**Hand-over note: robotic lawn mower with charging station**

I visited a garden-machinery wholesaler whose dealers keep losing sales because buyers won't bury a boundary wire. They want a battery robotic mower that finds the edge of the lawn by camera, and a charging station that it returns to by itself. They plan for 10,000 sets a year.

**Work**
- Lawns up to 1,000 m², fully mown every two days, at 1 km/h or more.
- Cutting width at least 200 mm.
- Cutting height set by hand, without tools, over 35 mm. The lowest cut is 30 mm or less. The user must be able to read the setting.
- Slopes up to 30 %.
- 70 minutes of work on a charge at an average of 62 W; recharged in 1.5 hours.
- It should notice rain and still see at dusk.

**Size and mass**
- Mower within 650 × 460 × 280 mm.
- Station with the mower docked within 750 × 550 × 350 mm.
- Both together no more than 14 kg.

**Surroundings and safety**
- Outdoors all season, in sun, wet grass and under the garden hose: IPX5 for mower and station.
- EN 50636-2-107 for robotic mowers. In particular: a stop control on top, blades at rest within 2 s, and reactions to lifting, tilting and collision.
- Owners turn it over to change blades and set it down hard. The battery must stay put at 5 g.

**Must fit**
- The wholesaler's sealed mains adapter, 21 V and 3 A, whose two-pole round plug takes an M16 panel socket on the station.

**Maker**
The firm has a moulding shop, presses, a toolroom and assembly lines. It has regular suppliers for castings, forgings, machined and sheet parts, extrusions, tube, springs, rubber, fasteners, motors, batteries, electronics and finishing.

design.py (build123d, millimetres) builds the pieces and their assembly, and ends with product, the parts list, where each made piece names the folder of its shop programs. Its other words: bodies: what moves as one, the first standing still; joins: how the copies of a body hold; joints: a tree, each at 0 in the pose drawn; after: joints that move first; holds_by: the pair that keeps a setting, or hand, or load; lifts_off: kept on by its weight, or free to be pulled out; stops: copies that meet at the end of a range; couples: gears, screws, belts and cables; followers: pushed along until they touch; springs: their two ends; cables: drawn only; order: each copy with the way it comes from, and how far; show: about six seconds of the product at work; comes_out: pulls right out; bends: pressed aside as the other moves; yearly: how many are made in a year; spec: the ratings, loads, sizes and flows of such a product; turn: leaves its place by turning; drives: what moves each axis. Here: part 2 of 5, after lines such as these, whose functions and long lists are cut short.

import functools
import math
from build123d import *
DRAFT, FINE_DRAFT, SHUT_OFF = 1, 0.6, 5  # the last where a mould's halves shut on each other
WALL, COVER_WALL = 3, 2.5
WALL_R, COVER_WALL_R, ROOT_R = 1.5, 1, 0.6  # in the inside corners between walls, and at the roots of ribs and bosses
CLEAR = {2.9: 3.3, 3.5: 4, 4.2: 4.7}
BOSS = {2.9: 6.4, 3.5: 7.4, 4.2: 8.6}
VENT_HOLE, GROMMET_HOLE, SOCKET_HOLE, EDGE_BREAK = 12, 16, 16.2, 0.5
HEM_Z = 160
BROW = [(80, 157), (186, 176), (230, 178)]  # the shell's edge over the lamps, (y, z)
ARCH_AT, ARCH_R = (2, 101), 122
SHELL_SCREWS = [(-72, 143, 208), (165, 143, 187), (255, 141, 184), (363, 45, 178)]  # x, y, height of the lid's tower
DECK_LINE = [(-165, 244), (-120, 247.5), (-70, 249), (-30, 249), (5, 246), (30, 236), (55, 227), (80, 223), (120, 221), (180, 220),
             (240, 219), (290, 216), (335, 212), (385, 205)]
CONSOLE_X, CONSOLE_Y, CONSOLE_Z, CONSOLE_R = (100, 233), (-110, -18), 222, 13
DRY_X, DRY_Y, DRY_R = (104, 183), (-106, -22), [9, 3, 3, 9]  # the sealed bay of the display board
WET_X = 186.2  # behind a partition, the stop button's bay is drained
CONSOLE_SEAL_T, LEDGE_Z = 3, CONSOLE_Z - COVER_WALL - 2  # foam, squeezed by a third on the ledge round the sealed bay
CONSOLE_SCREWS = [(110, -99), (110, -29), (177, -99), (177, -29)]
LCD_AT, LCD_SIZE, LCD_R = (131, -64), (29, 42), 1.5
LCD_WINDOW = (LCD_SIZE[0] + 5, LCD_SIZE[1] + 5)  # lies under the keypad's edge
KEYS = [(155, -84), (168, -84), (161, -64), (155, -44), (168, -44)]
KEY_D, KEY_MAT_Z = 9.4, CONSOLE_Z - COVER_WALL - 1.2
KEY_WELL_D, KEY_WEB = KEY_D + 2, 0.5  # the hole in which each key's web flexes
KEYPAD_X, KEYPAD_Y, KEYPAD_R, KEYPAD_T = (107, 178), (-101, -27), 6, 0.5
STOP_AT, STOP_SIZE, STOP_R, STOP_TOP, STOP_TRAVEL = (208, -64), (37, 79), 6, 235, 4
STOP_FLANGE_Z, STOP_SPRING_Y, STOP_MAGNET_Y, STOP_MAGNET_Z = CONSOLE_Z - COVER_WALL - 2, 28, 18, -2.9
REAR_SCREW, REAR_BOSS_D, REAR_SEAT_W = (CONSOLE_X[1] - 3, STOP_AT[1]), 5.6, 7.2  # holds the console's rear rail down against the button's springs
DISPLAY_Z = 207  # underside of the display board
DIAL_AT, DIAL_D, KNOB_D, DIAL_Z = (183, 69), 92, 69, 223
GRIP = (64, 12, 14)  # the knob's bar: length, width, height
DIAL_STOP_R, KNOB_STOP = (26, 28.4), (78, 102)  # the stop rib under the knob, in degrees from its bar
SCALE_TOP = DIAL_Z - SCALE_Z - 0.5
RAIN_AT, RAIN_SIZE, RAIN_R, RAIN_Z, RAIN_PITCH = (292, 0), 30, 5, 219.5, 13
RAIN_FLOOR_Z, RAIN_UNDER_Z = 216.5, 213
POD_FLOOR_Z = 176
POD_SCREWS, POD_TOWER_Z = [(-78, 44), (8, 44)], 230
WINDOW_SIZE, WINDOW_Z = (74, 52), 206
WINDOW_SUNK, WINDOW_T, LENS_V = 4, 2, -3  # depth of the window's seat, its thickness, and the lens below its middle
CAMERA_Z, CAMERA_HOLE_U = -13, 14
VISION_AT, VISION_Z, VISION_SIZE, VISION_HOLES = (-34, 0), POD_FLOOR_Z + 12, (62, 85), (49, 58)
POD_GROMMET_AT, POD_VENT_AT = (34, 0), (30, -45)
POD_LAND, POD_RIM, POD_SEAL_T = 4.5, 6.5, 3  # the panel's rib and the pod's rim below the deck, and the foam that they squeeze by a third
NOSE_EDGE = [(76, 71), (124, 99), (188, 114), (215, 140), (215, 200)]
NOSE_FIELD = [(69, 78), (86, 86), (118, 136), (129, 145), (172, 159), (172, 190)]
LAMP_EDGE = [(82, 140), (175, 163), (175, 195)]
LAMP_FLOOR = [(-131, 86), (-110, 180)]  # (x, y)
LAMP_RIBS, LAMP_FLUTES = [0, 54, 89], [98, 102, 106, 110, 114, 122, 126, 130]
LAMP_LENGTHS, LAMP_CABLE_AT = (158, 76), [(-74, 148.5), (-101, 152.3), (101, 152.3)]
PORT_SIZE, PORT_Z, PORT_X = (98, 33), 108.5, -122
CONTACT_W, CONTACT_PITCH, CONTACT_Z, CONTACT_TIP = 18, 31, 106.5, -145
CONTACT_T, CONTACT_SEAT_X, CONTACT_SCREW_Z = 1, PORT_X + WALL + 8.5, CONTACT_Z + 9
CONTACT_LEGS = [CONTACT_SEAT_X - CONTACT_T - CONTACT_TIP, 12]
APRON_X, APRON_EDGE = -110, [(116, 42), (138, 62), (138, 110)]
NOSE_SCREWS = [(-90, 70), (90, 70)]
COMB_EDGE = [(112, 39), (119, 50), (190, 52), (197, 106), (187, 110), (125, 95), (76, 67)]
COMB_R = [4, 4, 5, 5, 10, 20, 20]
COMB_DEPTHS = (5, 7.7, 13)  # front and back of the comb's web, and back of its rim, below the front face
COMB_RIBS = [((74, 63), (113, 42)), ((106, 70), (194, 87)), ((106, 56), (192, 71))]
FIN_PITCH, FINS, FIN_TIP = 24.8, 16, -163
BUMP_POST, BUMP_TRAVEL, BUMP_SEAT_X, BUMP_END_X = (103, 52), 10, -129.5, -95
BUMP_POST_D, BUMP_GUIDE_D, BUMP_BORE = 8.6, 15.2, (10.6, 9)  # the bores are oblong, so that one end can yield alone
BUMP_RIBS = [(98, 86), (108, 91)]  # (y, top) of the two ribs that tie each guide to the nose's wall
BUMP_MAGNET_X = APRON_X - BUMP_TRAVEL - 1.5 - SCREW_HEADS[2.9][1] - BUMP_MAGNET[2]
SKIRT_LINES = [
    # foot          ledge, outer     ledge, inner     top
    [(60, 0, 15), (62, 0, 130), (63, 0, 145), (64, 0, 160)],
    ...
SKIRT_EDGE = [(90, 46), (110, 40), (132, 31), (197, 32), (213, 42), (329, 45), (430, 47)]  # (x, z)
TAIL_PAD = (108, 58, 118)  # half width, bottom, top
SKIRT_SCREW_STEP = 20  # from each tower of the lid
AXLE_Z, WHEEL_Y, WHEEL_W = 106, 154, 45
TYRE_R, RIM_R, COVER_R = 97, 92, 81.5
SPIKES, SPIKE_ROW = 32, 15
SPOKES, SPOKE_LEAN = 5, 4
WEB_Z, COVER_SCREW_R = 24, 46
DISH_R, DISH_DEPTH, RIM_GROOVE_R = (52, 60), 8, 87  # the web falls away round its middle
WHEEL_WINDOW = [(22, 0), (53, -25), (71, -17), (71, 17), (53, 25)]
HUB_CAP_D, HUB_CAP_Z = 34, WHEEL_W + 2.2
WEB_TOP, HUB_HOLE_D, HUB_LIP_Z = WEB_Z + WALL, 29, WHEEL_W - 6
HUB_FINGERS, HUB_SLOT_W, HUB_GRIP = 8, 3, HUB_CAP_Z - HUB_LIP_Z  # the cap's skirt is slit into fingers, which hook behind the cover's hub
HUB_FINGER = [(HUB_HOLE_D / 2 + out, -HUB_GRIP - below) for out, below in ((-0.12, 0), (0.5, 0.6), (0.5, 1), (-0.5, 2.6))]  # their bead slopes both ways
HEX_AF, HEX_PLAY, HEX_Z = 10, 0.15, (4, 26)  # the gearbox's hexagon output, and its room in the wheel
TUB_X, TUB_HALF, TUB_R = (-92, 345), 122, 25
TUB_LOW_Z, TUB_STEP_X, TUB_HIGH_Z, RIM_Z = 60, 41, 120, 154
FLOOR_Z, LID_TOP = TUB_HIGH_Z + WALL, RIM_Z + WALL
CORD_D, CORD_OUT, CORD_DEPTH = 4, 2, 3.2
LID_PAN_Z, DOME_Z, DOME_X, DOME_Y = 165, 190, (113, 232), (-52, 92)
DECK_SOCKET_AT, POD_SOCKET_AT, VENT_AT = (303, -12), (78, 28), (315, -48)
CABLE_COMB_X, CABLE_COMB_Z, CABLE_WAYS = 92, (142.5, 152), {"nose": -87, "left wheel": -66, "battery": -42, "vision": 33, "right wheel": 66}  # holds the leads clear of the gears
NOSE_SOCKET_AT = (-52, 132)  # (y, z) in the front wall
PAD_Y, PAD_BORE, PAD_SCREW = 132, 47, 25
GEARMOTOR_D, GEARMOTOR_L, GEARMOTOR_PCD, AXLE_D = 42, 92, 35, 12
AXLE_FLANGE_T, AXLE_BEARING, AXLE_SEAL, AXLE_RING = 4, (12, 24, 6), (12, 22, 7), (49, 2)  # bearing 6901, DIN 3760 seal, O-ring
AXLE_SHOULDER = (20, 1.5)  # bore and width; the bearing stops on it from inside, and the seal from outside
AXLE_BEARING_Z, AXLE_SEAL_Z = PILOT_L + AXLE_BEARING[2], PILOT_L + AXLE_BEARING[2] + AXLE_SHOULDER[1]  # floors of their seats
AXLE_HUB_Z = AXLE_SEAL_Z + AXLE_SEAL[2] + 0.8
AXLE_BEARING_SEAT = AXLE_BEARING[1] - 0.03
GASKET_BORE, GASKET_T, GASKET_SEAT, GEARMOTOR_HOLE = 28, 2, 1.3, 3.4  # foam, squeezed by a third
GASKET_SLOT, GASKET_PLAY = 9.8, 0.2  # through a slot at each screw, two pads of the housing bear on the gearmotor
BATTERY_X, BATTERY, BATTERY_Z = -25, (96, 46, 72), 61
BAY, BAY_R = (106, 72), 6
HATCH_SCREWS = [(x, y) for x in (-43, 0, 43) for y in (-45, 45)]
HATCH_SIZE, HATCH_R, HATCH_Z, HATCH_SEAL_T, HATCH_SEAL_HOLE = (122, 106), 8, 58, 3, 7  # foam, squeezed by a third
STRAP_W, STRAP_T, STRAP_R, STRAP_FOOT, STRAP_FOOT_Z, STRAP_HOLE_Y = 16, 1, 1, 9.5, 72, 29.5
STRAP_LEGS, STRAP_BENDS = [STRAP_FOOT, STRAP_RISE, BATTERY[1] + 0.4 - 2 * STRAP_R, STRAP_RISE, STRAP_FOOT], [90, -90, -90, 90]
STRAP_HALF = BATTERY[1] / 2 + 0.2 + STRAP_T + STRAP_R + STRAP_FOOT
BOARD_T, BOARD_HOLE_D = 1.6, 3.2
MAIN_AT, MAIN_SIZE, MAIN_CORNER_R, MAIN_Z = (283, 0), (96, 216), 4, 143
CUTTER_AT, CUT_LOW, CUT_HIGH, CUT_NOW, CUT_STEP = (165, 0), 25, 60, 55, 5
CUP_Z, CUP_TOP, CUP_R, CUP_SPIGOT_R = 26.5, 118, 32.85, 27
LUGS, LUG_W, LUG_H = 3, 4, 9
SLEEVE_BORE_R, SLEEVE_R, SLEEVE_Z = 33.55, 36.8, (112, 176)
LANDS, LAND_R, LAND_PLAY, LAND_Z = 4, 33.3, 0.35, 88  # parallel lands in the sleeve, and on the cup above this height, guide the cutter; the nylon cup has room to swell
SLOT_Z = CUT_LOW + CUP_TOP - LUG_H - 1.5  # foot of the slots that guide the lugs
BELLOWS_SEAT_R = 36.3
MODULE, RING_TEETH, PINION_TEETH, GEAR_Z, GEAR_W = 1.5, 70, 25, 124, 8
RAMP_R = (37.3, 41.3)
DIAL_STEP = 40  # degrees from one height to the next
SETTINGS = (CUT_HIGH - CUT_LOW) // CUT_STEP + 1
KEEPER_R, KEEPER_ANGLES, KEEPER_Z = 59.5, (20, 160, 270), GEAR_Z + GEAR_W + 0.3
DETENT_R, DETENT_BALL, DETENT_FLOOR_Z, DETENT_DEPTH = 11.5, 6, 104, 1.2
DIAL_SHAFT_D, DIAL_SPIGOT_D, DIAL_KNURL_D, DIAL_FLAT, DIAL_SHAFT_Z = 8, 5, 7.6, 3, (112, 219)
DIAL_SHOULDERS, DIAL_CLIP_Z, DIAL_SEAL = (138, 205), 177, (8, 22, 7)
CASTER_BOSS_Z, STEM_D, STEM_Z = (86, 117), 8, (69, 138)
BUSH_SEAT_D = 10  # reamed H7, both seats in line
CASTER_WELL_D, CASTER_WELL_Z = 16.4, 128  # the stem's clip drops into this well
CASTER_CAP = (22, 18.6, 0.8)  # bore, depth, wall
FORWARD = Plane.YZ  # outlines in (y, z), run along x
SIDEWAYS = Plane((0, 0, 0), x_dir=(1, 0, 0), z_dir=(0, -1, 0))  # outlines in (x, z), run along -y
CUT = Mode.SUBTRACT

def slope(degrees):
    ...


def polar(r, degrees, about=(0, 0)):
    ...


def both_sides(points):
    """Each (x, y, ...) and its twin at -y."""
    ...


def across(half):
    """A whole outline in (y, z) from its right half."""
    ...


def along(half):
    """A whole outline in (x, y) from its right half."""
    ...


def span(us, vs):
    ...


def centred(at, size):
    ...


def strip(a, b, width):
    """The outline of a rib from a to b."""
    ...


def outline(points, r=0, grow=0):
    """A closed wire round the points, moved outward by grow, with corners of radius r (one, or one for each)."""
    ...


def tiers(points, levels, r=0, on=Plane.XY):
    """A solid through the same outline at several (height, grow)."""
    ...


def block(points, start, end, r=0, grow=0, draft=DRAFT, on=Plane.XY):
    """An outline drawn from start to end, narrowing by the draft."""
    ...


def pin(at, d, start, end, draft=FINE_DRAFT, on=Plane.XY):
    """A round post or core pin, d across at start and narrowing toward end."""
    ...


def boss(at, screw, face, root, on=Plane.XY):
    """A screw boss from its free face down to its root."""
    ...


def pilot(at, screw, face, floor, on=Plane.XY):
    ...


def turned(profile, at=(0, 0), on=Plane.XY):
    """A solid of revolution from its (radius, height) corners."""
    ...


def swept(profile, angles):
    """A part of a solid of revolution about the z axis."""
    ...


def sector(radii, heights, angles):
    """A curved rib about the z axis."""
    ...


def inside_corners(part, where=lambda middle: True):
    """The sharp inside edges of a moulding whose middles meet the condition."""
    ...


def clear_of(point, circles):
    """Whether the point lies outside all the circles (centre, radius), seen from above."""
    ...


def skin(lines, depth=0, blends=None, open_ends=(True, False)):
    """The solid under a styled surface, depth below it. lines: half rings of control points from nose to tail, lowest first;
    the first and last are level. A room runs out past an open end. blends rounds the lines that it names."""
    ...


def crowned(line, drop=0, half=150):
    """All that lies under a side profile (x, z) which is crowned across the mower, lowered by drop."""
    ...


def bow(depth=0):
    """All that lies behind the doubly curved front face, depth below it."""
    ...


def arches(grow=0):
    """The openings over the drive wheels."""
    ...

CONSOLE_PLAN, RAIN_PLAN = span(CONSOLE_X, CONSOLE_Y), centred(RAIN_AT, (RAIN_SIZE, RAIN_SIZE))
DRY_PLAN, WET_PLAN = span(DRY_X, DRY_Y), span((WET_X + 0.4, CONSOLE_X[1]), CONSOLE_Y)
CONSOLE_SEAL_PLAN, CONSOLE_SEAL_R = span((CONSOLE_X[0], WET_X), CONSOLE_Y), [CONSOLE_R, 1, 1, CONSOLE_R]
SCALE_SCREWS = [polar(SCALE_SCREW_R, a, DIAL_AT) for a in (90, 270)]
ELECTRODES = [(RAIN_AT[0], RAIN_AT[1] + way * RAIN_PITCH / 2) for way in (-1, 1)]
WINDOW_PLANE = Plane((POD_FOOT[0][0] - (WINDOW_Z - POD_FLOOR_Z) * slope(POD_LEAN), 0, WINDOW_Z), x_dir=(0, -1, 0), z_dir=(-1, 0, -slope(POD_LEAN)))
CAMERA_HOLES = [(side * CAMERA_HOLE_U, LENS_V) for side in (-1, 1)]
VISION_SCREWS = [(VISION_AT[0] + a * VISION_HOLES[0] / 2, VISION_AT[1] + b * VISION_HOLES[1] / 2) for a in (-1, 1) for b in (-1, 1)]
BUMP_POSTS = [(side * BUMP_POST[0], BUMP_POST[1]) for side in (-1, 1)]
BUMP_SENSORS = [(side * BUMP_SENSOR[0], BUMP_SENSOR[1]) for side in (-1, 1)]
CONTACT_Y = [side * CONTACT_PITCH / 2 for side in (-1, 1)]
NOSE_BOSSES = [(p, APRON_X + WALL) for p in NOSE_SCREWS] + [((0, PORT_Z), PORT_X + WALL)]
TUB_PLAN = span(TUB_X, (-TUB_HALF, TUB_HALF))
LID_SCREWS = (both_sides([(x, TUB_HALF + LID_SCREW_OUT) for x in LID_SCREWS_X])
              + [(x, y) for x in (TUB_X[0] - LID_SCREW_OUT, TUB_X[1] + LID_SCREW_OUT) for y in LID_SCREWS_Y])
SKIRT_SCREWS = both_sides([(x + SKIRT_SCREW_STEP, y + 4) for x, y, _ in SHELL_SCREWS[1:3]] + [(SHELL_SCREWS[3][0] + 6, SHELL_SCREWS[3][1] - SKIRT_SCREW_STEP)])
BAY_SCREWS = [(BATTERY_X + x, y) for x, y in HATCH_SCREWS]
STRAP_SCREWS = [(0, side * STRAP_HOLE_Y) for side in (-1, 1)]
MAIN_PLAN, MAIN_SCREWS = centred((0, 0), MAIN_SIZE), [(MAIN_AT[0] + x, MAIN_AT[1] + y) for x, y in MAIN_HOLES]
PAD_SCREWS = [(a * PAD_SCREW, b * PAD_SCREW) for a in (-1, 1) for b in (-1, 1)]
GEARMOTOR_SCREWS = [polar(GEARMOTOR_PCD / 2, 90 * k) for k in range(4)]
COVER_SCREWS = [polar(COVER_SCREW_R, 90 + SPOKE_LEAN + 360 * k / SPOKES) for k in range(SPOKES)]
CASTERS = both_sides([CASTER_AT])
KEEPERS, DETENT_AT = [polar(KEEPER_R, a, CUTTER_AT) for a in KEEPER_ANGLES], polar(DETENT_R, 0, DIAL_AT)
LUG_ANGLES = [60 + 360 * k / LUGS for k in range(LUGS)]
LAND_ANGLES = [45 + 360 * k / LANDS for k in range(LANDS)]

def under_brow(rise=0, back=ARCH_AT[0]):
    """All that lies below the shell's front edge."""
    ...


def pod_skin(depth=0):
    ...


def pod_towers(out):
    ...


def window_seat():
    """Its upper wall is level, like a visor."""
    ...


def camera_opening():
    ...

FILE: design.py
def make_pod_housing():
    with BuildPart() as room:
        add(pod_skin(COVER_WALL))
        add(pod_towers(COVER_WALL) + [boss(p, 2.9, VISION_Z, POD_FLOOR_Z) for p in VISION_SCREWS]
            + [pin(p, GROMMET_HOLE + 8, POD_FLOOR_Z, POD_FLOOR_Z + WALL, 20) for p in (POD_GROMMET_AT, POD_VENT_AT)], mode=CUT)
        add(block(centred((0, -7.5), (WINDOW_SIZE[0], WINDOW_SIZE[1] + 21)), 3, -WINDOW_SUNK - COVER_WALL, 7, 3.3, 4, WINDOW_PLANE)
            & block(span((-200, 0), (-60, 60)), 150, 260, draft=0), mode=CUT)
    with BuildPart() as pod:
        add(pod_skin())
        add(crowned(DECK_LINE, POD_RIM), mode=Mode.INTERSECT)
        add(room.part, mode=CUT)
        fillet(inside_corners(pod.part, lambda p: clear_of(p, [(POD_GROMMET_AT, GROMMET_HOLE), (POD_VENT_AT, GROMMET_HOLE)])), COVER_WALL_R)
        add(pod_towers(0) + [window_seat(), camera_opening()], mode=CUT)
        add([pin(p, CLEAR[3.5], POD_TOWER_Z - 4, POD_TOWER_Z + 1, 0) for p in both_sides(POD_SCREWS)]
            + [pilot(p, 2.9, VISION_Z, POD_FLOOR_Z + 2.5) for p in VISION_SCREWS]
            + [pin(p, d, POD_FLOOR_Z - 1, POD_FLOOR_Z + 4, 0) for p, d in ((POD_GROMMET_AT, GROMMET_HOLE), (POD_VENT_AT, VENT_HOLE))], mode=CUT)
    return pod.part


def make_camera_window():
    """Its back lies on z = 0."""
    with BuildPart() as window:
        add(block(centred((0, 0), WINDOW_SIZE), 0, WINDOW_T, 7))
        add(turned([(0, -2.4), (9.5, -2.4), (18, 0), (18, 1), (0, 1)], (0, LENS_V)))
        add([boss(p, 2.9, CAMERA_Z, 0.5) for p in CAMERA_HOLES])
        add(turned([(0, -3), (7.1, -3), (7.1, -0.4), (9, -0.4), (17.5, WINDOW_T), (0, WINDOW_T)], (0, LENS_V)), mode=CUT)
        add([pilot(p, 2.9, CAMERA_Z, -1.5) for p in CAMERA_HOLES], mode=CUT)
    return window.part


def flank(depth=0):
    """The bevel with which the nose's corners run back into the wheel arches."""
    half = [(0, 206 - depth), (ARCH_R + 4 - depth / 2, 201 - depth), (ARCH_R + 21 - depth * 0.7, 186 - depth), (ARCH_R + 90, 120 - depth * 1.4)]
    return turned([*half, *((r, -y) for r, y in reversed(half))], ARCH_AT, SIDEWAYS)


def behind_lamps(depth=0):
    (x0, y0), (x1, y1) = LAMP_FLOOR
    return block(along([(x0 + depth, y0), (x1 + depth + (x1 - x0) / 2, y1 + (y1 - y0) / 2), (-40, y1 + (y1 - y0) / 2)]), 100, 220, draft=0)


def lamp_pocket(out=0):
    return block(across(LAMP_EDGE), -150, -95, [20, 3, 0, 0, 3, 20], out + 0.4, on=FORWARD) - behind_lamps(out)


def port(out=0):
    """The charging recess, with its flared mouth."""
    w, h = PORT_SIZE[0] / 2, PORT_SIZE[1] / 2
    shapes = [(PORT_X + out, span((-w + 1, w - 1), (PORT_Z - h + 1, PORT_Z + h - 1))), (-145 + out / 2, span((-w, w), (PORT_Z - h, PORT_Z + h))),
              (-152.5 + out / 2, [(-w - 8, PORT_Z - h - 11), (w + 8, PORT_Z - h - 11), (w + 20, PORT_Z + h + 3), (-w - 20, PORT_Z + h + 3)])]
    shapes.append((-160, [(y * 1.02, PORT_Z + (z - PORT_Z) * 1.04) for y, z in shapes[-1][1]]))
    return Solid.make_loft([outline(points, 6, out).moved(FORWARD.offset(x).location) for x, points in shapes], ruled=True)


def nose_skin(depth=0):
    face = bow(depth) & block(across(NOSE_EDGE), -90, -160, [20, 20, 10, 0, 0, 0, 0, 10, 20, 20], -depth, on=FORWARD) & flank(depth)
    return face - lamp_pocket(depth) - port(depth)


def nose_back(ahead=0):
    """All that lies behind the nose's rear edge; its steps into the wheel arches lean."""
    front, rear, lean = ARCH_AT[0] - ARCH_R - 1, APRON_X + WALL - ahead, slope(SHUT_OFF)
    wells = pin(ARCH_AT, 2 * (ARCH_R + ahead), -300, 300, 0, SIDEWAYS) - block(along([(front, WHEEL_Y - 3), (0, WHEEL_Y - 3 + front * lean)]), -40, 240, draft=0)
    return wells + block(along([(rear, WHEEL_Y), (0, WHEEL_Y - rear * lean)]), -40, 240, draft=0)


def make_nose():
    with BuildPart() as field:  # the sunken field between the two cheeks
        add(block(across(NOSE_FIELD), -120, -160, [8, 12, 12, 10, 0, 0, 0, 0, 10, 12, 12, 8], draft=-3, on=FORWARD))
        add(bow(1), mode=CUT)
    with BuildPart() as nose:
        add(nose_skin())
        fillet(inside_corners(nose.part), ROOT_R)  # floors of the lamp pocket and the port
        add(block(across(APRON_EDGE), APRON_X + WALL + 1, APRON_X, [4, 8, 0, 0, 8, 4], on=FORWARD))
        add(nose_skin(WALL), mode=CUT)
        add(nose_back(), mode=CUT)
        add(under_brow(-0.3), mode=Mode.INTERSECT)
        fillet(inside_corners(nose.part), WALL_R)
        add(field.part, mode=CUT)
        add([pin(p, BUMP_GUIDE_D, APRON_X + 1, BUMP_SEAT_X + BUMP_TRAVEL, on=FORWARD) for p in BUMP_POSTS]  # the bumper's guides
            + [pin(p, BUMP_GUIDE_D, APRON_X + 1, BUMP_END_X, on=FORWARD) for p in BUMP_POSTS]
            + [block(strip((side * y, BUMP_POST[1] + 3), (side * y, z), 2), APRON_X + 1, BUMP_END_X - 1, draft=FINE_DRAFT, on=FORWARD) for y, z in BUMP_RIBS for side in (-1, 1)]
            + [boss((y, CONTACT_SCREW_Z), 2.9, CONTACT_SEAT_X, PORT_X + 1, FORWARD) for y in CONTACT_Y]
            + [boss((y, z - 6), 2.9, APRON_X + WALL + 6, APRON_X + 1, FORWARD) for y, z in BUMP_SENSORS])
        add([block(centred(p, BUMP_BORE), BUMP_END_X, BUMP_SEAT_X, BUMP_BORE[1] / 2 - 0.1, draft=-FINE_DRAFT, on=FORWARD) for p in BUMP_POSTS]
            + [pin(p, CLEAR[4.2], APRON_X - 1, APRON_X + 4, 0, FORWARD) for p in NOSE_SCREWS] + [pin((0, PORT_Z), CLEAR[4.2], PORT_X - 1, PORT_X + 4, 0, FORWARD)]
            + [block(centred((y, CONTACT_Z + 0.5), (CONTACT_W + 0.5, 1.4)), PORT_X - 1, PORT_X + 4, draft=0, on=FORWARD) for y in CONTACT_Y]
            + [pilot((y, CONTACT_SCREW_Z), 2.9, CONTACT_SEAT_X, PORT_X + 1.5, FORWARD) for y in CONTACT_Y]
            + [pilot((y, z - 6), 2.9, APRON_X + WALL + 6, APRON_X + 1.5, FORWARD) for y, z in BUMP_SENSORS]
            + [pin(p, 3, LAMP_FLOOR[0][0] - 1, LAMP_FLOOR[0][0] + 9, 0, FORWARD) for p in LAMP_CABLE_AT], mode=CUT)
    return nose.part


def lens_plan(depth=0):
    (y0, z0), (y1, z1) = BROW[:2]
    end_y = LAMP_EDGE[1][0]
    half = [*LAMP_EDGE[:2], (end_y, z0 + (z1 - z0) * (end_y - y0) / (y1 - y0)), BROW[0]]
    return block(across(half), -100, -150, [20, 3, 1, 20, 20, 1, 3, 20], -0.35 - depth, FINE_DRAFT * (-1 if depth < 0 else 1), FORWARD)


def make_light_lens():
    mid_z = (LAMP_EDGE[0][1] + BROW[0][1]) / 2
    with BuildPart() as facets:  # a hexagonal lenslet for each lamp of the centre strip, and flutes in the wings
        for k in range(6):
            y = (k - 2.5) * 27
            add(block([(y - 11, mid_z), (y - 6, mid_z - 4.5), (y + 6, mid_z - 4.5), (y + 11, mid_z), (y + 6, mid_z + 4.5), (y - 6, mid_z + 4.5)], -150, -135, draft=2, on=FORWARD))
        add([block(centred((side * y, 160), (2, 40)), -150, -120, draft=FINE_DRAFT, on=FORWARD) for y in LAMP_FLUTES for side in (-1, 1)])
        add(bow(3), mode=CUT)
    with BuildPart() as room:
        add(bow(2) & lens_plan(1.8))
        add(facets.part, mode=CUT)
        add([block(centred((y, 160), (1.8, 60)), -150, -137, on=FORWARD) for y in sorted({side * y for y in LAMP_RIBS for side in (-1, 1)})], mode=CUT)
    with BuildPart() as lens:
        add(bow() & lens_plan())
        add([room.part], mode=CUT)
        add(behind_lamps(-0.1), mode=CUT)
    return lens.part


def comb_plan(grow=0, draft=DRAFT):
    return block(across(COMB_EDGE), -100, -160, COMB_R + COMB_R[::-1], grow, draft, FORWARD)


def make_bumper_comb():
    with BuildPart() as pockets:
        add(comb_plan(-3.8, -FINE_DRAFT))
        add([block(strip((side * a[0], a[1]), (side * b[0], b[1]), 3.4), -115, -162, draft=FINE_DRAFT, on=FORWARD) for a, b in COMB_RIBS for side in (-1, 1)], mode=CUT)
        add(bow(COMB_DEPTHS[0]), mode=CUT)
    with BuildPart() as room:
        add(comb_plan(-2.8) & bow(COMB_DEPTHS[1]))
    with BuildPart() as comb:
        add(comb_plan() & bow())
        add(pockets.part, mode=CUT)
        fins = []
        for k in range(FINS):
            y = (k - (FINS - 1) / 2) * FIN_PITCH
            top = 56 if abs(y) < 100 else 47 if abs(y) < 120 else 54
            sections = [(FIN_TIP, 2.4, 41, 45), (-146, 2.75, 36, top - 1), (-100, 3.7, 23, top)]
            fins.append(Solid.make_loft([outline(span((y - w / 2, y + w / 2), (z0, z1))).moved(FORWARD.offset(x).location) for x, w, z0, z1 in sections], ruled=True))
        bar = [(FINS / 2 - 3.5) * FIN_PITCH, (FINS / 2 - 0.5) * FIN_PITCH]
        add(fins + [block(span([side * y for y in bar], (41.2, 44.8)), -100, FIN_TIP + 6, draft=FINE_DRAFT, on=FORWARD) for side in (-1, 1)])
        add(room.part, mode=CUT)
        add(bow(COMB_DEPTHS[2]), mode=CUT)
        with BuildPart(mode=Mode.PRIVATE) as posts:
            add([pin(p, BUMP_POST_D, BUMP_END_X, -145, -FINE_DRAFT, FORWARD) for p in BUMP_POSTS]
                + [block(centred(p, size), BUMP_SEAT_X, -145, on=FORWARD, draft=-DRAFT) for p in BUMP_POSTS for size in ((20, 2), (2, 22))]
                + [boss(p, 2.9, BUMP_MAGNET_X, -145, FORWARD) for p in BUMP_SENSORS])
            add(bow(COMB_DEPTHS[0] + 1), mode=Mode.INTERSECT)
        add(posts.part)
        add([pilot(p, 4.2, BUMP_END_X, BUMP_SEAT_X - 2, FORWARD) for p in BUMP_POSTS] + [pilot(p, 2.9, BUMP_MAGNET_X, BUMP_MAGNET_X - 7.5, FORWARD) for p in BUMP_SENSORS], mode=CUT)
    return comb.part


def skirt_skin(depth=0):
    return skin([list(line) for line in zip(*SKIRT_LINES)], depth)


def skirt_trim(rise=0):
    """All that lies below the skirt's edge."""
    half, low, _ = TAIL_PAD
    edge = block([(-200, -10), (-200, SKIRT_EDGE[0][1]), *SKIRT_EDGE, (600, SKIRT_EDGE[-1][1]), (600, -10)], -290, 290, grow=rise, draft=0, on=SIDEWAYS)
    tail = block(across([(half + 6, 0), (half + 6, 40), (half, low)]), 370, 599, grow=rise, draft=0, on=FORWARD)
    return edge + tail


def make_skirt():
    half, low, high = TAIL_PAD
    with BuildPart() as pad:
        add(skirt_skin(-1.2))
        add(block(across([(half + 2, 10), (half - 2, high)]), 370, 430, [0, 8, 8, 0], draft=0, on=FORWARD), mode=Mode.INTERSECT)
    with BuildPart() as skirt:
        add(skirt_skin())
        add(pad.part)
        add(skirt_skin(WALL), mode=CUT)
        add(skirt_trim(), mode=CUT)
        add([*arches().solids(), block(span((0, ARCH_AT[0] + ARCH_R + 2), (2 - WHEEL_Y, WHEEL_Y - 2)), 0, 200, draft=0), block(span((0, 100), (-250, 250)), 0, 200, draft=0)], mode=CUT)
        add([block(TUB_PLAN, HEM_Z - 5, HEM_Z + 1, TUB_R, 16, 0)] + [pin(p, 19, HEM_Z - 5, HEM_Z + 1, 0) for p in both_sides(SHELL_SCREWS[1:])]
            + [pin(p, CLEAR[3.5], HEM_Z - 5, HEM_Z + 1, 0) for p in SKIRT_SCREWS], mode=CUT)
    return skirt.part


# ======== Console, dial and rain sensor


def make_console():
    under, (x, y), (long, wide) = CONSOLE_Z - COVER_WALL, STOP_AT, STOP_SIZE
    with BuildPart() as skirt:  # guides the stop button's flange, and stiffens the rails that its springs push on
        plan = span((DRY_X[1] - STOP_R, x + long / 2), (y - wide / 2, y + wide / 2))
        add(block(plan, under + 0.5, under - 8, STOP_R, 4.3, FINE_DRAFT))
        add([block(plan, under + 0.5, under - 8, STOP_R, 2.7, -FINE_DRAFT), block(span((CONSOLE_X[0], WET_X + 1), CONSOLE_Y), CONSOLE_Z, under - 9, draft=-DRAFT)], mode=CUT)
    with BuildPart() as console:
        add(block(CONSOLE_PLAN, under, CONSOLE_Z, CONSOLE_R))
        add([boss(p, 2.9, DISPLAY_Z + BOARD_T, under + 0.5) for p in CONSOLE_SCREWS] + [pin(REAR_SCREW, REAR_BOSS_D, DISPLAY_Z + BOARD_T, under + 0.5, -FINE_DRAFT)])
        add(skirt.part)
        with BuildSketch(Plane.XY.offset(CONSOLE_Z)):  # the keypad's seat
            add(Face(outline(span(KEYPAD_X, KEYPAD_Y), KEYPAD_R, 0.8)))
        extrude(amount=-KEYPAD_T, mode=CUT)
        with BuildSketch(Plane.XY.offset(CONSOLE_Z)):  # the window's seat
            add(Face(outline(centred(LCD_AT, LCD_WINDOW), LCD_R, 0.4)))
        extrude(amount=-2 * KEYPAD_T, mode=CUT)
        with BuildSketch(Plane.XY.offset(CONSOLE_Z)):
            with Locations(LCD_AT):
                RectangleRounded(LCD_SIZE[0] + 1, LCD_SIZE[1] + 1, LCD_R)
            with Locations(*KEYS):
                Circle(KEY_WELL_D / 2)
            with Locations(STOP_AT):
                RectangleRounded(STOP_SIZE[0] + 0.8, STOP_SIZE[1] + 0.8, STOP_R + 0.4)
        extrude(amount=-COVER_WALL, mode=CUT)
        add([pilot(p, 2.9, DISPLAY_Z + BOARD_T, CONSOLE_Z - 2.3) for p in (*CONSOLE_SCREWS, REAR_SCREW)], mode=CUT)
    return console.part


def make_console_seal():
    with BuildPart() as seal:
        with BuildSketch():
            add(Face(outline(CONSOLE_SEAL_PLAN, CONSOLE_SEAL_R)))
            add(Face(outline(DRY_PLAN, DRY_R)), mode=CUT)
        extrude(amount=CONSOLE_SEAL_T)
    return seal.part


def make_keypad():
    """The film round the keys and the display."""
    with BuildPart() as keypad:
        with BuildSketch():
            add(Face(outline(span(KEYPAD_X, KEYPAD_Y), KEYPAD_R)))
            with Locations(LCD_AT):
                RectangleRounded(*LCD_SIZE, LCD_R, mode=CUT)
            with Locations(*KEYS):
                Circle(KEY_D / 2 + 0.3, mode=CUT)
        extrude(amount=KEYPAD_T)
    return keypad.part


def make_display_window():
    with BuildPart() as window:
        with BuildSketch():
            RectangleRounded(*LCD_WINDOW, LCD_R)
        extrude(amount=KEYPAD_T)
    return window.part


def make_key_mat():
    """Five rubber keys, each on a thin web in a sheet that is bonded under the console; z = 0 is the sheet's underside."""
    with BuildPart() as mat:
        add(block(span((KEYS[0][0] - 8, KEYS[1][0] + 8), (KEYS[0][1] - 8, KEYS[-1][1] + 8)), 0, 1.2, 3))
        add([turned([(0, 1), (KEY_D / 2, 1), (KEY_D / 2 - 0.1, 4), (KEY_D / 2 - 0.7, 4.6), (0, 4.6)], p) for p in KEYS])
        add([turned([(2.5, 0), (KEY_WELL_D / 2, 0), (KEY_WELL_D / 2 - 0.1, 1.2 - KEY_WEB), (2.6, 1.2 - KEY_WEB)], p) for p in KEYS], mode=CUT)
    return mat.part


def make_stop_button():
    """Its flange lies on z = 0."""
    high = STOP_TOP - STOP_FLANGE_Z
    plan = centred((0, 0), STOP_SIZE)
    magnets = [(0, way * STOP_MAGNET_Y) for way in (-1, 1)]
    with BuildPart() as button:
        add(tiers(plan, [(0, 0), (high - 3.5, -0.25), (high - 1, -1.6), (high, -3.6)], STOP_R))
        add(block(plan, 0, 2, STOP_R, 2.2) - pin((REAR_SCREW[0] - STOP_AT[0], 0), REAR_SEAT_W, 0, 2, -DRAFT))  # the flange is notched for the console's rear boss
        add(tiers(plan, [(0, -2.2), (high - 4.3, -2.45), (high - 2.3, -4)], STOP_R), mode=CUT)
        add([pin((0, way * STOP_SPRING_Y), 3.8, high - 9, high - 2, -DRAFT) for way in (-1, 1)] + [pin(p, 9, STOP_MAGNET_Z, high - 2, -FINE_DRAFT) for p in magnets])
        add([pin(p, 6.1, STOP_MAGNET_Z, STOP_MAGNET_Z + 3, 0) for p in magnets] + [pin(p, 4.6, STOP_MAGNET_Z + 2, high - 2.3) for p in magnets], mode=CUT)
    return button.part


def dial_angle(height):
    """Where the knob's bar points at a cutting height."""
    return 180 + DIAL_STEP * (CUT_HIGH - height) / CUT_STEP

def make_dial_scale():
    """The fixed ring round the knob, with a tick for each height and an arc whose two ends stop the knob; z = 0 is its underside."""
    r_in, r_out = KNOB_D / 2 + 0.4, DIAL_D / 2
    with BuildPart() as ring:
        with BuildSketch(Plane.XZ):
            Polygon((7, 0), (r_in + 1.8, 0), (r_in + 2, SCALE_TOP - 2), (r_out - 2.1, SCALE_TOP - 2), (r_out - 2, 0), (r_out, 0), (r_out - 0.15, SCALE_TOP - 0.8),
                    (r_out - 1, SCALE_TOP), (r_in, SCALE_TOP), (r_in - 0.15, 2), (7, 2), align=None)
        revolve(axis=Axis.Z)
        fillet(inside_corners(ring.part), COVER_WALL_R)
        add(sector(DIAL_STOP_R, (1, 5), (dial_angle(CUT_LOW) + KNOB_STOP[1], dial_angle(CUT_HIGH) + KNOB_STOP[0] + 360)))
        with BuildSketch(Plane.XY.offset(SCALE_TOP)):
            with PolarLocations((r_in + r_out) / 2 - 0.4, SETTINGS, dial_angle(CUT_HIGH), DIAL_STEP * SETTINGS):
                Rectangle(6, 1.1)
        extrude(amount=-0.4, mode=CUT)
        add([pin((x - DIAL_AT[0], y - DIAL_AT[1]), CLEAR[2.9], -1, 3, 0) for x, y in SCALE_SCREWS], mode=CUT)
    return ring.part


def flatted(d, play, start, end, draft=FINE_DRAFT):
    """A core pin with the dial shaft's flat toward +y, so much over d at start and narrowing toward end."""
    return pin((0, 0), d + play, start, end, draft) & block(span((-d, d), (-d, DIAL_FLAT + play / 2)), start, end, draft=draft)


def make_dial_knob():
    """Its bar points along +x; z = 0 is the top of its disc."""
    long, wide, high = GRIP
    plan, seat = centred((0, 0), (long, wide)), DIAL_SHOULDERS[1] - DIAL_Z
    with BuildPart() as knob:
        add(pin((0, 0), KNOB_D, -2.2, 0, DRAFT))
        add(tiers(plan, [(-1, 0.3), (high - 1, -0.3), (high, -1.3)], wide / 2 - 0.1))
        add(block(plan, -2.2, high - 2.2, wide / 2 - 0.1, -2.1), mode=CUT)
        fillet(inside_corners(knob.part), COVER_WALL_R)
        add([pin((0, 0), 12, seat, -1, -FINE_DRAFT), block(centred((0, 0), (12.5, wide - 3)), -2.2, high - 1, draft=-FINE_DRAFT),
             sector(DIAL_STOP_R, (-5.2, -1), KNOB_STOP)])
        fillet(inside_corners(knob.part, lambda p: p.Z > -2), ROOT_R)
        add([flatted(DIAL_KNURL_D, -0.06, seat, -3.6, 0), flatted(DIAL_KNURL_D, 0.16, seat, -6.4, 0.55), flatted(DIAL_KNURL_D, 0.8, seat, seat + 1, 30), block(centred((0, -0.3), (5.6, 4.6)), -4, high - 2.2)], mode=CUT)
        with BuildSketch(Plane.XY.offset(high)):  # the pointer
            with Locations((long / 2 - 9, 0)):
                RegularPolygon(3, 3)
        extrude(amount=-0.4, mode=CUT)
    return knob.part


def make_rain_holder():
    with BuildPart() as holder:
        add(tiers(centred((0, 0), (RAIN_SIZE, RAIN_SIZE)), [(0, 0), (2.3, -0.05), (RAIN_Z - RAIN_FLOOR_Z, -0.7)], RAIN_R))
        with Locations(*[(0, y, RAIN_Z - RAIN_FLOOR_Z) for _, y in ELECTRODES]):
            CounterBoreHole(2.15, 4.6, 1)
    return holder.part


# ======== Drive wheels


def make_wheel():
    face_z, low_z, rim_lean = WHEEL_W - COVER_WALL, WEB_Z - DISH_DEPTH, WHEEL_W * slope(FINE_DRAFT)
    with BuildPart() as wheel:
        with BuildSketch(Plane.XZ):
            Polygon((0, HEX_Z[0]), (8.8, HEX_Z[0]), (9.1, WEB_Z), (DISH_R[0] - 1.2, WEB_Z), (DISH_R[1] - 1.2, low_z), (COVER_R + 2.8, low_z), (COVER_R + 3.2, face_z), (RIM_R - 3.1, face_z), (RIM_R - 2.2, 0),
                    (RIM_R + rim_lean, 0), (RIM_R, WHEEL_W), (RIM_GROOVE_R + 0.6, WHEEL_W), (RIM_GROOVE_R, WHEEL_W - 0.5), (RIM_GROOVE_R - 0.6, WHEEL_W), (COVER_R + 0.7, WHEEL_W),
                    (COVER_R + 0.3, low_z + WALL), (DISH_R[1], low_z + WALL), (DISH_R[0], WEB_TOP), (11, WEB_TOP), (9, HEX_Z[1] + WALL), (0, HEX_Z[1] + WALL), align=None)
        revolve(axis=Axis.Z)
        fillet(inside_corners(wheel.part, lambda p: p.Z < WHEEL_W - 1), WALL_R)
        ribs = [90 + SPOKE_LEAN + 180 * (k + 0.5) / SPOKES for k in range(2 * SPOKES)]
        with BuildPart(mode=Mode.PRIVATE) as webs:
            add([block(strip(polar(8, a), polar(RIM_R - 1.6, a), 2.6), face_z + 0.5, HEX_Z[0] + 2, draft=0.55) for a in ribs])
            add(turned([(0, WEB_Z + 1), (DISH_R[0] - 1, WEB_Z + 1), (DISH_R[1] - 1, low_z + 1), (COVER_R + 2, low_z + 1), (COVER_R + 2, WHEEL_W), (0, WHEEL_W)]), mode=CUT)
        add(webs.part)
        fillet(inside_corners(wheel.part, lambda p: p.Z < WHEEL_W - 1), ROOT_R)
        add(block([polar((HEX_AF + HEX_PLAY) / math.sqrt(3), 60 * k) for k in range(6)], HEX_Z[0] - 1, HEX_Z[1], draft=0), mode=CUT)
        add(turned([(0, HEX_Z[0]), (6.6, HEX_Z[0]), (4.9, HEX_Z[0] + 1.7), (0, HEX_Z[0] + 1.7)]), mode=CUT)  # lead-in
        add([pin((0, 0), 5.5, WEB_Z, WHEEL_W, 0)] + [pin(p, CLEAR[3.5], WEB_Z - 1, WEB_TOP + 1, 0) for p in COVER_SCREWS], mode=CUT)
    return wheel.part


def make_tyre():
    rim_lean = WHEEL_W * slope(FINE_DRAFT)
    rows = [(1, SPIKE_ROW), (WHEEL_W - 1.5, WHEEL_W - SPIKE_ROW)]  # outer end and inner end of each row
    with BuildPart() as tyre:
        with BuildSketch(Plane.XZ):
            Polygon((RIM_R + rim_lean, 0), (TYRE_R - 0.3, 0), (TYRE_R, SPIKE_ROW), (TYRE_R, WHEEL_W - SPIKE_ROW), (TYRE_R - 0.3, WHEEL_W - 0.8), (TYRE_R - 1.1, WHEEL_W), (RIM_R, WHEEL_W), align=None)
        revolve(axis=Axis.Z)
        for outer, inner in rows:
            step = math.copysign(3, inner - outer)
            spike = Solid.make_loft([Wire.make_polygon([(r0, -w0, z0), (r1, -w1, inner), (r1, w1, inner), (r0, w0, z0)])
                                     for r0, r1, w0, w1, z0 in ((TYRE_R - 1.5, TYRE_R - 1.5, 2.1, 2.5, outer), (AXLE_Z - 0.25, AXLE_Z, 1, 1.4, outer + step))], ruled=True)
            with PolarLocations(0, SPIKES):
                add(spike)
    return tyre.part


def make_wheel_cover():
    back = WHEEL_W - COVER_WALL
    spokes = [90 + SPOKE_LEAN + 360 * k / SPOKES for k in range(SPOKES)]
    corner = [3, 3, 4, 4, 3]

    def at_windows(shape):
        return [shape.rotate(Axis.Z, a + 180 / SPOKES) for a in spokes]

    with BuildPart() as cover:
        add(turned([(0, back), (COVER_R, back), (COVER_R - 0.1, WHEEL_W - 0.6), (COVER_R - 0.7, WHEEL_W), (0, WHEEL_W)]))
        add(at_windows(tiers(WHEEL_WINDOW, [(WHEEL_W - 0.5, 7.6), (WHEEL_W + 1.4, 6)], corner)))  # raised frames
        add(at_windows(tiers(WHEEL_WINDOW, [(WEB_TOP + 2, -2), (back + 0.5, 1.9)], corner)))  # the windows' funnels
        ridge = Solid.make_loft([Wire.make_polygon([(r, -w, WHEEL_W - 0.3), (r, w, WHEEL_W - 0.3), (r, w / 3, WHEEL_W + h), (r, -w / 3, WHEEL_W + h)]) for r, w, h in ((16, 4, 1.8), (64, 1.6, 0.7))])
        add([ridge.rotate(Axis.Z, a) for a in spokes])
        add(turned([(0, HUB_LIP_Z), (HUB_HOLE_D / 2 + 2, HUB_LIP_Z), (HUB_HOLE_D / 2 + 2.1, back + 1), (21, back + 1), (21, WHEEL_W + 0.2), (HUB_CAP_D / 2 + 1, HUB_CAP_Z), (0, HUB_CAP_Z)]))
        fillet(inside_corners(cover.part, lambda p: p.Z < back + 0.1), COVER_WALL_R)
        add([boss(p, 3.5, WEB_TOP, back + 0.5) for p in COVER_SCREWS])
        add(at_windows(tiers(WHEEL_WINDOW, [(WEB_TOP + 1, -4.5), (WHEEL_W + 3, 0.5)], corner)), mode=CUT)
        add([pin((0, 0), HUB_HOLE_D, HUB_LIP_Z - 1, HUB_CAP_Z + 1, -DRAFT)] + [pilot(p, 3.5, WEB_TOP, back) for p in COVER_SCREWS], mode=CUT)
        with BuildSketch(Plane.XY.offset(WHEEL_W)):  # a dart at the end of each spoke
            with PolarLocations(76, SPOKES, spokes[0]):
                RegularPolygon(4.4, 3, rotation=180)
        extrude(amount=-0.6, mode=CUT)
    return cover.part


def make_hub_cap():
    """Its brim lies on z = 0. It is pushed in by thumb, and prised off at the brim to reach the wheel's screw."""
    r, tip_z = HUB_HOLE_D / 2, HUB_FINGER[-1][1]
    with BuildPart() as cap:
        with BuildSketch(Plane.XZ):
            with BuildLine():
                TangentArc((0, 3.6), (HUB_CAP_D / 2 - 0.4, 1.5), tangent=(1, 0))
                Polyline((HUB_CAP_D / 2 - 0.4, 1.5), (HUB_CAP_D / 2 - 0.02, 1), (HUB_CAP_D / 2, 0), (r - 0.02, 0), *HUB_FINGER, (r - 1.3, tip_z), (r - 1.5, 0.2))
                TangentArc((0, 1.6), (r - 1.5, 0.2), tangent=(1, 0))
                Line((0, 1.6), (0, 3.6))
            make_face()
        revolve(axis=Axis.Z)
        with PolarLocations(r, HUB_FINGERS, 180 / HUB_FINGERS):
            add(block(centred((0, 0), (6, HUB_SLOT_W)), tip_z - 1, -0.5), mode=CUT)
    return cap.part


# ======== Chassis


def tub_skin(depth=0):
    """The tub's floor is low round the battery, and steps up over the cutter and the casters."""
    step = [(TUB_STEP_X - 1, 0), (TUB_STEP_X + 1, TUB_HIGH_Z), (500, TUB_HIGH_Z), (500, 0)]
    return block(TUB_PLAN, RIM_Z + depth, TUB_LOW_Z + depth, TUB_R, -depth * 0.98) - block(step, -200, 200, 5, depth, 0, SIDEWAYS)


def make_tub():
    low_floor, axle, (low, high), cap_r = TUB_LOW_Z + WALL, (0, AXLE_Z), CASTER_BOSS_Z, CASTER_CAP[0] / 2
    with BuildPart() as tub:
        add(tub_skin())
        add(block(TUB_PLAN, RIM_Z, RIM_Z - 6, TUB_R, 7))  # rim
        add([pin(p, BOSS[3.5], RIM_Z, RIM_Z - 14) for p in LID_SCREWS])
        for side in (-1, 1):  # pads for the axle housings
            add([pin(axle, PAD_BORE + 8, side * PAD_Y, side * (TUB_HALF - 2), -FINE_DRAFT, SIDEWAYS)]
                + [boss((x, AXLE_Z + z), 4.2, side * PAD_Y, side * (TUB_HALF - 2), SIDEWAYS) for x, z in PAD_SCREWS])
        add([boss(p, 4.2, x, TUB_X[0] + 2.5, FORWARD) for p, x in NOSE_BOSSES])
        add(tub_skin(WALL), mode=CUT)
        fillet(inside_corners(tub.part), WALL_R)
        add(block(TUB_PLAN, RIM_Z, RIM_Z - CORD_DEPTH, TUB_R, CORD_OUT + 2.5) - block(TUB_PLAN, RIM_Z + 1, RIM_Z - 4, TUB_R, CORD_OUT - 2.55, -DRAFT), mode=CUT)

        # the guide sleeve with its thrust ring, and the bearing of the dial's gear
        add(turned([(0, SLEEVE_Z[0]), (BELLOWS_SEAT_R, SLEEVE_Z[0]), (BELLOWS_SEAT_R + 0.1, TUB_HIGH_Z + 1), (RAMP_R[1] - 1, TUB_HIGH_Z + 1), (RAMP_R[1] - 1.2, GEAR_Z),
                    (SLEEVE_R, GEAR_Z), (SLEEVE_R - 0.12, SLOT_Z), (SLEEVE_R - 0.55, SLEEVE_Z[1]), (0, SLEEVE_Z[1])], CUTTER_AT))
        add([pin(DIAL_AT, 10.5, FLOOR_Z - 1, DIAL_SHAFT_Z[0] - 3), pin(DIAL_AT, 10.5, FLOOR_Z - 1, GEAR_Z - 0.3), pin(DETENT_AT, 11, FLOOR_Z - 1, DETENT_FLOOR_Z - COVER_WALL)]
            + [boss(p, 4.2, KEEPER_Z, FLOOR_Z - 1) for p in KEEPERS] + [boss(p, 2.9, MAIN_Z, FLOOR_Z - 1) for p in MAIN_SCREWS]
            + [boss(p, 3.5, low_floor + 12, low_floor - 1) for p in BAY_SCREWS]
            + [turned([(0, low), (7.8, low), (8.1, high - 6), (cap_r, high - 2.5), (cap_r + 0.15, TUB_HIGH_Z), (cap_r + 0.06, CASTER_WELL_Z), (0, CASTER_WELL_Z)], p) for p in CASTERS])
        add([block(strip((x, -TUB_HALF + 2), (x, TUB_HALF - 2), 2), FLOOR_Z - 1, FLOOR_Z + 7, draft=FINE_DRAFT) for x in (65, 252, 280)]
            + [block(strip((CABLE_COMB_X, -100), (CABLE_COMB_X, 80), 2.4), FLOOR_Z - 1, CABLE_COMB_Z[1], draft=FINE_DRAFT)]
            + [block(strip((x, side * 54), (x, side * (TUB_HALF - 3)), 2), low_floor - 1, low_floor + 9, draft=FINE_DRAFT) for x in (-60, -25, 10) for side in (-1, 1)]
            + [block(strip(polar(7, a, p), polar(17, a, p), 2.4), TUB_HIGH_Z + 1, low + 8, draft=FINE_DRAFT) for p in CASTERS for a in (45, 135, 225, 315)])
        seats = [(CUTTER_AT, RAMP_R[1]), (DIAL_AT, 2 * DETENT_R)] + [(p, cap_r + 1) for p in CASTERS]  # where other pieces sit down to the floor
        fillet(inside_corners(tub.part, lambda p: p.Z < TUB_HIGH_Z - 1 or clear_of(p, seats)), ROOT_R)

        add([turned([(0, SLEEVE_Z[0]), (SLEEVE_BORE_R, SLEEVE_Z[0]), (SLEEVE_BORE_R + 0.25, SLOT_Z), (SLEEVE_BORE_R + 0.67, SLEEVE_Z[1]), (0, SLEEVE_Z[1])], CUTTER_AT),
             block(centred((BATTERY_X, 0), BAY), TUB_LOW_Z - 1, low_floor + 1, BAY_R, draft=0),
             pin(DIAL_AT, 5.15, DIAL_SHAFT_Z[0] - 0.5, GEAR_Z, -FINE_DRAFT), pin(DETENT_AT, DETENT_BALL + 0.1, DETENT_FLOOR_Z, GEAR_Z, -FINE_DRAFT),
             pin(NOSE_SOCKET_AT, SOCKET_HOLE, TUB_X[0] - 1, TUB_X[0] + 5, 0, FORWARD)]
            + [pin(axle, PAD_BORE, side * (TUB_HALF - 6), side * (PAD_Y + 1), -FINE_DRAFT, SIDEWAYS) for side in (-1, 1)], mode=CUT)
        land = [(LAND_R, SLEEVE_Z[0]), (LAND_R + 1.5, SLEEVE_Z[0]), (LAND_R + 1.5, SLEEVE_Z[1] - 1), (LAND_R, SLEEVE_Z[1] - 4)]
        add([swept(land, (a - 4, a + 4)).moved(Location((*CUTTER_AT, 0))) for a in LAND_ANGLES])
        add([block(strip(polar(30, a, CUTTER_AT), polar(SLEEVE_R + 0.2, a, CUTTER_AT), LUG_W + 0.3), SLOT_Z, SLEEVE_Z[1] + 1, draft=-0.5) for a in LUG_ANGLES]
            + [pin(p, BUSH_SEAT_D, low, high, 0) for p in CASTERS] + [pin(p, CASTER_WELL_D, high, CASTER_WELL_Z, -FINE_DRAFT) for p in CASTERS]
            + [block(centred((CABLE_COMB_X, y), (6, 8.4)), CABLE_COMB_Z[1], CABLE_COMB_Z[0]) for y in CABLE_WAYS.values()]
            + [pilot(p, 3.5, RIM_Z, RIM_Z - 11.5) for p in LID_SCREWS] + [pilot(p, 4.2, KEEPER_Z, FLOOR_Z - 0.3) for p in KEEPERS]
            + [pilot(p, 2.9, MAIN_Z, FLOOR_Z + 3) for p in MAIN_SCREWS] + [pilot(p, 3.5, TUB_LOW_Z, low_floor + 9.5) for p in BAY_SCREWS]
            + [pilot((x, AXLE_Z + z), 4.2, side * PAD_Y, side * (TUB_HALF - 0.5), SIDEWAYS) for x, z in PAD_SCREWS for side in (-1, 1)]
            + [pilot(p, 4.2, x, TUB_X[0] - 1, FORWARD) for p, x in NOSE_BOSSES], mode=CUT)
    return tub.part


def lid_skin(depth=0):
    """The pan and the dome over the cutter."""
    return (block(TUB_PLAN, RIM_Z - depth, LID_PAN_Z - depth, TUB_R, -3.6 - depth, 8)
            + block(span(DOME_X, DOME_Y), LID_PAN_Z - 1 - depth, DOME_Z - depth, 22, -depth, 3))


def lid_towers(out):
    return [pin(p, 10.6 + 2 * out + (p[2] - RIM_Z) * 0.02, RIM_Z, p[2] - COVER_WALL + out) for p in both_sides(SHELL_SCREWS)]


def make_lid():
    with BuildPart() as lid:
        with BuildSketch(Plane.XY.offset(RIM_Z)):
            add(Face(outline(TUB_PLAN, TUB_R, 7)))
            with Locations(*LID_SCREWS):
                Circle(5.5)
            for side in (-1, 1):  # ears for the shell and the skirt
                (x, y, _), *flanks, (tail_x, tail_y, _) = SHELL_SCREWS
                ears = [span((x - 11, x + 11), (side * (TUB_HALF - 5), side * (y + 9))), span((TUB_X[1] - 5, tail_x + 13), (side * (tail_y - SKIRT_SCREW_STEP - 8), side * (tail_y + 11)))]
                ears += [span((x - 12, x + SKIRT_SCREW_STEP + 8), (side * (TUB_HALF - 5), side * (y + 11))) for x, y, _ in flanks]
                add([Face(outline(ear if side > 0 else ear[::-1], 6)) for ear in ears])
        extrude(amount=WALL)
        add([lid_skin(), *lid_towers(COVER_WALL), block(TUB_PLAN, RIM_Z + 1, RIM_Z - 4, TUB_R, -3.4)] + [boss(p, 3.5, RIM_Z - 10, RIM_Z + 1) for p in SKIRT_SCREWS])
        add([lid_skin(WALL), block(TUB_PLAN, RIM_Z - 4, RIM_Z - 2, TUB_R, -5.6), *lid_towers(0)], mode=CUT)
        fillet(inside_corners(lid.part, lambda p: p.Z > RIM_Z + 1), WALL_R)
        inner = LID_PAN_Z - WALL
        add([turned([(0, DIAL_CLIP_Z + 1.1), (6.5, DIAL_CLIP_Z + 1.1), (6.6, DOME_Z - 10.5), (13.5, DOME_Z - 10.5), (13.7, DOME_Z - 1), (0, DOME_Z - 1)], DIAL_AT)]
            + [pin(polar(RAMP_R[0] + 2, a, CUTTER_AT), 4, DOME_Z - 1, CUT_HIGH + CUP_TOP + 0.5) for a in LUG_ANGLES]  # keep the cutter from jumping out
            + [block(strip((x, -TUB_HALF + 6), (x, TUB_HALF - 6), 1.9), inner + 1, inner - 7, draft=FINE_DRAFT) for x in (-55, -5, 60)]
            + [block(strip((CABLE_COMB_X, -TUB_HALF + 6), (CABLE_COMB_X, TUB_HALF - 6), 1.9), inner + 1, CABLE_COMB_Z[1] + 0.5, draft=FINE_DRAFT)])
        fillet(inside_corners(lid.part, lambda p: p.Z > RIM_Z + 1), ROOT_R)
        add([pin(DIAL_AT, DIAL_SEAL[1], DOME_Z - DIAL_SEAL[2] - 1, DOME_Z, 0), pin(DIAL_AT, DIAL_SHAFT_D + 0.2, DIAL_CLIP_Z, DOME_Z, 0)]
            + [pin(p, d, inner - 1, LID_PAN_Z + 1, 0) for p, d in ((DECK_SOCKET_AT, SOCKET_HOLE), (POD_SOCKET_AT, SOCKET_HOLE), (VENT_AT, VENT_HOLE))]
            + [pin(p, CLEAR[3.5], RIM_Z - 1, LID_TOP + 1, 0) for p in LID_SCREWS] + [pin(p, CLEAR[3.5], p[2] - 3, p[2] + 1, 0) for p in both_sides(SHELL_SCREWS)]
            + [pilot(p, 3.5, LID_TOP, RIM_Z - 8) for p in SKIRT_SCREWS], mode=CUT)
    return lid.part


def make_axle_housing():
    """Carries a gearmotor, its outer bearing and its lip seal; z = 0 lies on the tub's pad."""
    seat_r, shoulder_r, seal_r, groove_r = AXLE_BEARING_SEAT / 2, AXLE_SHOULDER[0] / 2, AXLE_SEAL[1] / 2, sum(AXLE_RING) / 2
    with BuildPart() as housing:
        add(block(centred((0, 0), (2 * PAD_SCREW + 12, 2 * PAD_SCREW + 12)), 0, AXLE_FLANGE_T, 6))
        add([pin((0, 0), 29, 1, AXLE_HUB_Z), turned([(GEARMOTOR_D / 2 + 0.1, 1), (GEARMOTOR_D / 2 + 0.2, -3), (PAD_BORE / 2 - 0.6, -3), (PAD_BORE / 2 - 0.05, -2), (PAD_BORE / 2, 1)])])
        add([block(strip(polar(13, a), polar(27, a), 2.2), 3, 10) for a in (45, 135, 225, 315)])
        with BuildSketch(Plane.XZ):
            Polygon((0, 0), (seat_r + EDGE_BREAK, 0), (seat_r, EDGE_BREAK), (seat_r, AXLE_BEARING_Z), (shoulder_r, AXLE_BEARING_Z), (shoulder_r, AXLE_SEAL_Z), (seal_r, AXLE_SEAL_Z),
                    (seal_r, AXLE_HUB_Z - EDGE_BREAK), (seal_r + EDGE_BREAK, AXLE_HUB_Z), (0, AXLE_HUB_Z), align=None)
            with Locations((groove_r, 0.75)):
                Rectangle(2.7, 1.5)
            Polygon((GASKET_BORE / 2 - 0.2, 0), (GEARMOTOR_D / 2 + 0.125, 0), (GEARMOTOR_D / 2 + 0.1, GASKET_SEAT), (GASKET_BORE / 2 - 0.1, GASKET_SEAT), align=None)
        revolve(axis=Axis.Z, mode=CUT)
        with BuildSketch():  # the pads on both sides of each screw
            with PolarLocations(GEARMOTOR_PCD / 2, len(GEARMOTOR_SCREWS)):
                SlotOverall(GASKET_SLOT - 2 * GASKET_PLAY, GEARMOTOR_HOLE - 2 * GASKET_PLAY, rotation=90)
                Rectangle(GEARMOTOR_HOLE, GEARMOTOR_HOLE + GASKET_PLAY, mode=CUT)
        extrude(amount=GASKET_SEAT, taper=-DRAFT)
        add([pin(p, CLEAR[4.2], 0, AXLE_FLANGE_T, 0) for p in PAD_SCREWS] + [pin(p, GEARMOTOR_HOLE, 0, AXLE_FLANGE_T, 0) for p in GEARMOTOR_SCREWS], mode=CUT)
    return housing.part


def make_gearmotor_gasket():
    with BuildPart() as gasket:
        with BuildSketch():
            Circle(GEARMOTOR_D / 2)
            Circle(GASKET_BORE / 2, mode=CUT)
            with PolarLocations(GEARMOTOR_PCD / 2, len(GEARMOTOR_SCREWS)):
                SlotOverall(GASKET_SLOT, GEARMOTOR_HOLE, rotation=90, mode=CUT)
        extrude(amount=GASKET_T)
    return gasket.part


def make_battery_hatch():
    """Closes the tub from below and carries the battery; x = 0 is the battery's middle."""
    with BuildPart() as hatch:
        add(block(centred((0, 0), HATCH_SIZE), HATCH_Z, HATCH_Z - WALL, HATCH_R))
        add(block(centred((0, 0), BAY), HATCH_Z - 1, BATTERY_Z + 7, BAY_R, -0.3))
        add(block(centred((0, 0), BAY), BATTERY_Z + 7, HATCH_Z, BAY_R, -2.3), mode=CUT)
        for x in (-34, 34):  # the battery's cradle
            add(block(centred((x, 0), (2.2, BAY[1] - 3)), HATCH_Z - 1, BATTERY_Z + 6))
        add(block(centred((0, 0), (BAY[0] - 3, 2.2)), HATCH_Z - 1, BATTERY_Z + 6))
        add(block(centred((0, 0), BATTERY[:2]), BATTERY_Z, BATTERY_Z + 8, 0, 0.15, -3), mode=CUT)
        add([pin(p, 8.6, STRAP_FOOT_Z, HATCH_Z - 1, -FINE_DRAFT) for p in STRAP_SCREWS])
        add([pin(p, HATCH_SEAL_HOLE - 0.5, HATCH_Z - 1, TUB_LOW_Z) for p in HATCH_SCREWS])  # collars that limit the seal's squeeze
        add([pilot(p, 3.5, STRAP_FOOT_Z, HATCH_Z) for p in STRAP_SCREWS] + [pin(p, CLEAR[3.5], TUB_LOW_Z, HATCH_Z - WALL, -FINE_DRAFT) for p in HATCH_SCREWS], mode=CUT)
    return hatch.part


def make_hatch_seal():
    with BuildPart() as seal:
        with BuildSketch():
            RectangleRounded(*HATCH_SIZE, HATCH_R)
            RectangleRounded(*BAY, BAY_R, mode=CUT)
            with Locations(*HATCH_SCREWS):
                Circle(HATCH_SEAL_HOLE / 2, mode=CUT)
        extrude(amount=HATCH_SEAL_T)
    return seal.part


def folded(legs, bends, width, t, r):
    """A strip that starts along +x on z = 0: straight legs, with bends of inner radius r between them (positive folds up)."""
    at, heading, sides = Vector(0, t / 2), 0, ([], [])
    for length, bend in zip(legs, [*bends, 0]):
        end, normal = at + Vector(polar(length, heading)), Vector(polar(1, heading + 90))
        centre = end + normal * math.copysign(r + t / 2, bend)
        for edges, out in zip(sides, (-t / 2, t / 2)):
            edges.append(Edge.make_line(at + normal * out, end + normal * out))
            if bend:
                edges.append(Edge.make_three_point_arc(*(centre + (end + normal * out - centre).rotate(Axis.Z, bend * k / 2) for k in range(3))))
        at, heading = centre + (end - centre).rotate(Axis.Z, bend), heading + bend
    ends = [Edge.make_line(sides[0][k] @ -k, sides[1][k] @ -k) for k in (0, -1)]
    return Solid.extrude(Face(Wire([*sides[0], *sides[1], *ends])).moved(SIDEWAYS.offset(-width / 2).location), (0, -width, 0))


def make_battery_strap():
    with BuildPart() as strap:
        add(folded(STRAP_LEGS, STRAP_BENDS, STRAP_W, STRAP_T, STRAP_R))
        add([pin((STRAP_HALF + y, 0), CLEAR[3.5], 0, STRAP_T, 0) for _, y in STRAP_SCREWS], mode=CUT)
    return strap.part


def make_charging_contact():
    with BuildPart() as contact:
        add(folded(CONTACT_LEGS, [90], CONTACT_W, CONTACT_T, CONTACT_T))
        add(pin((0, CONTACT_SCREW_Z - CONTACT_Z), CLEAR[2.9], 0, 50, 0, FORWARD), mode=CUT)
    return contact.part
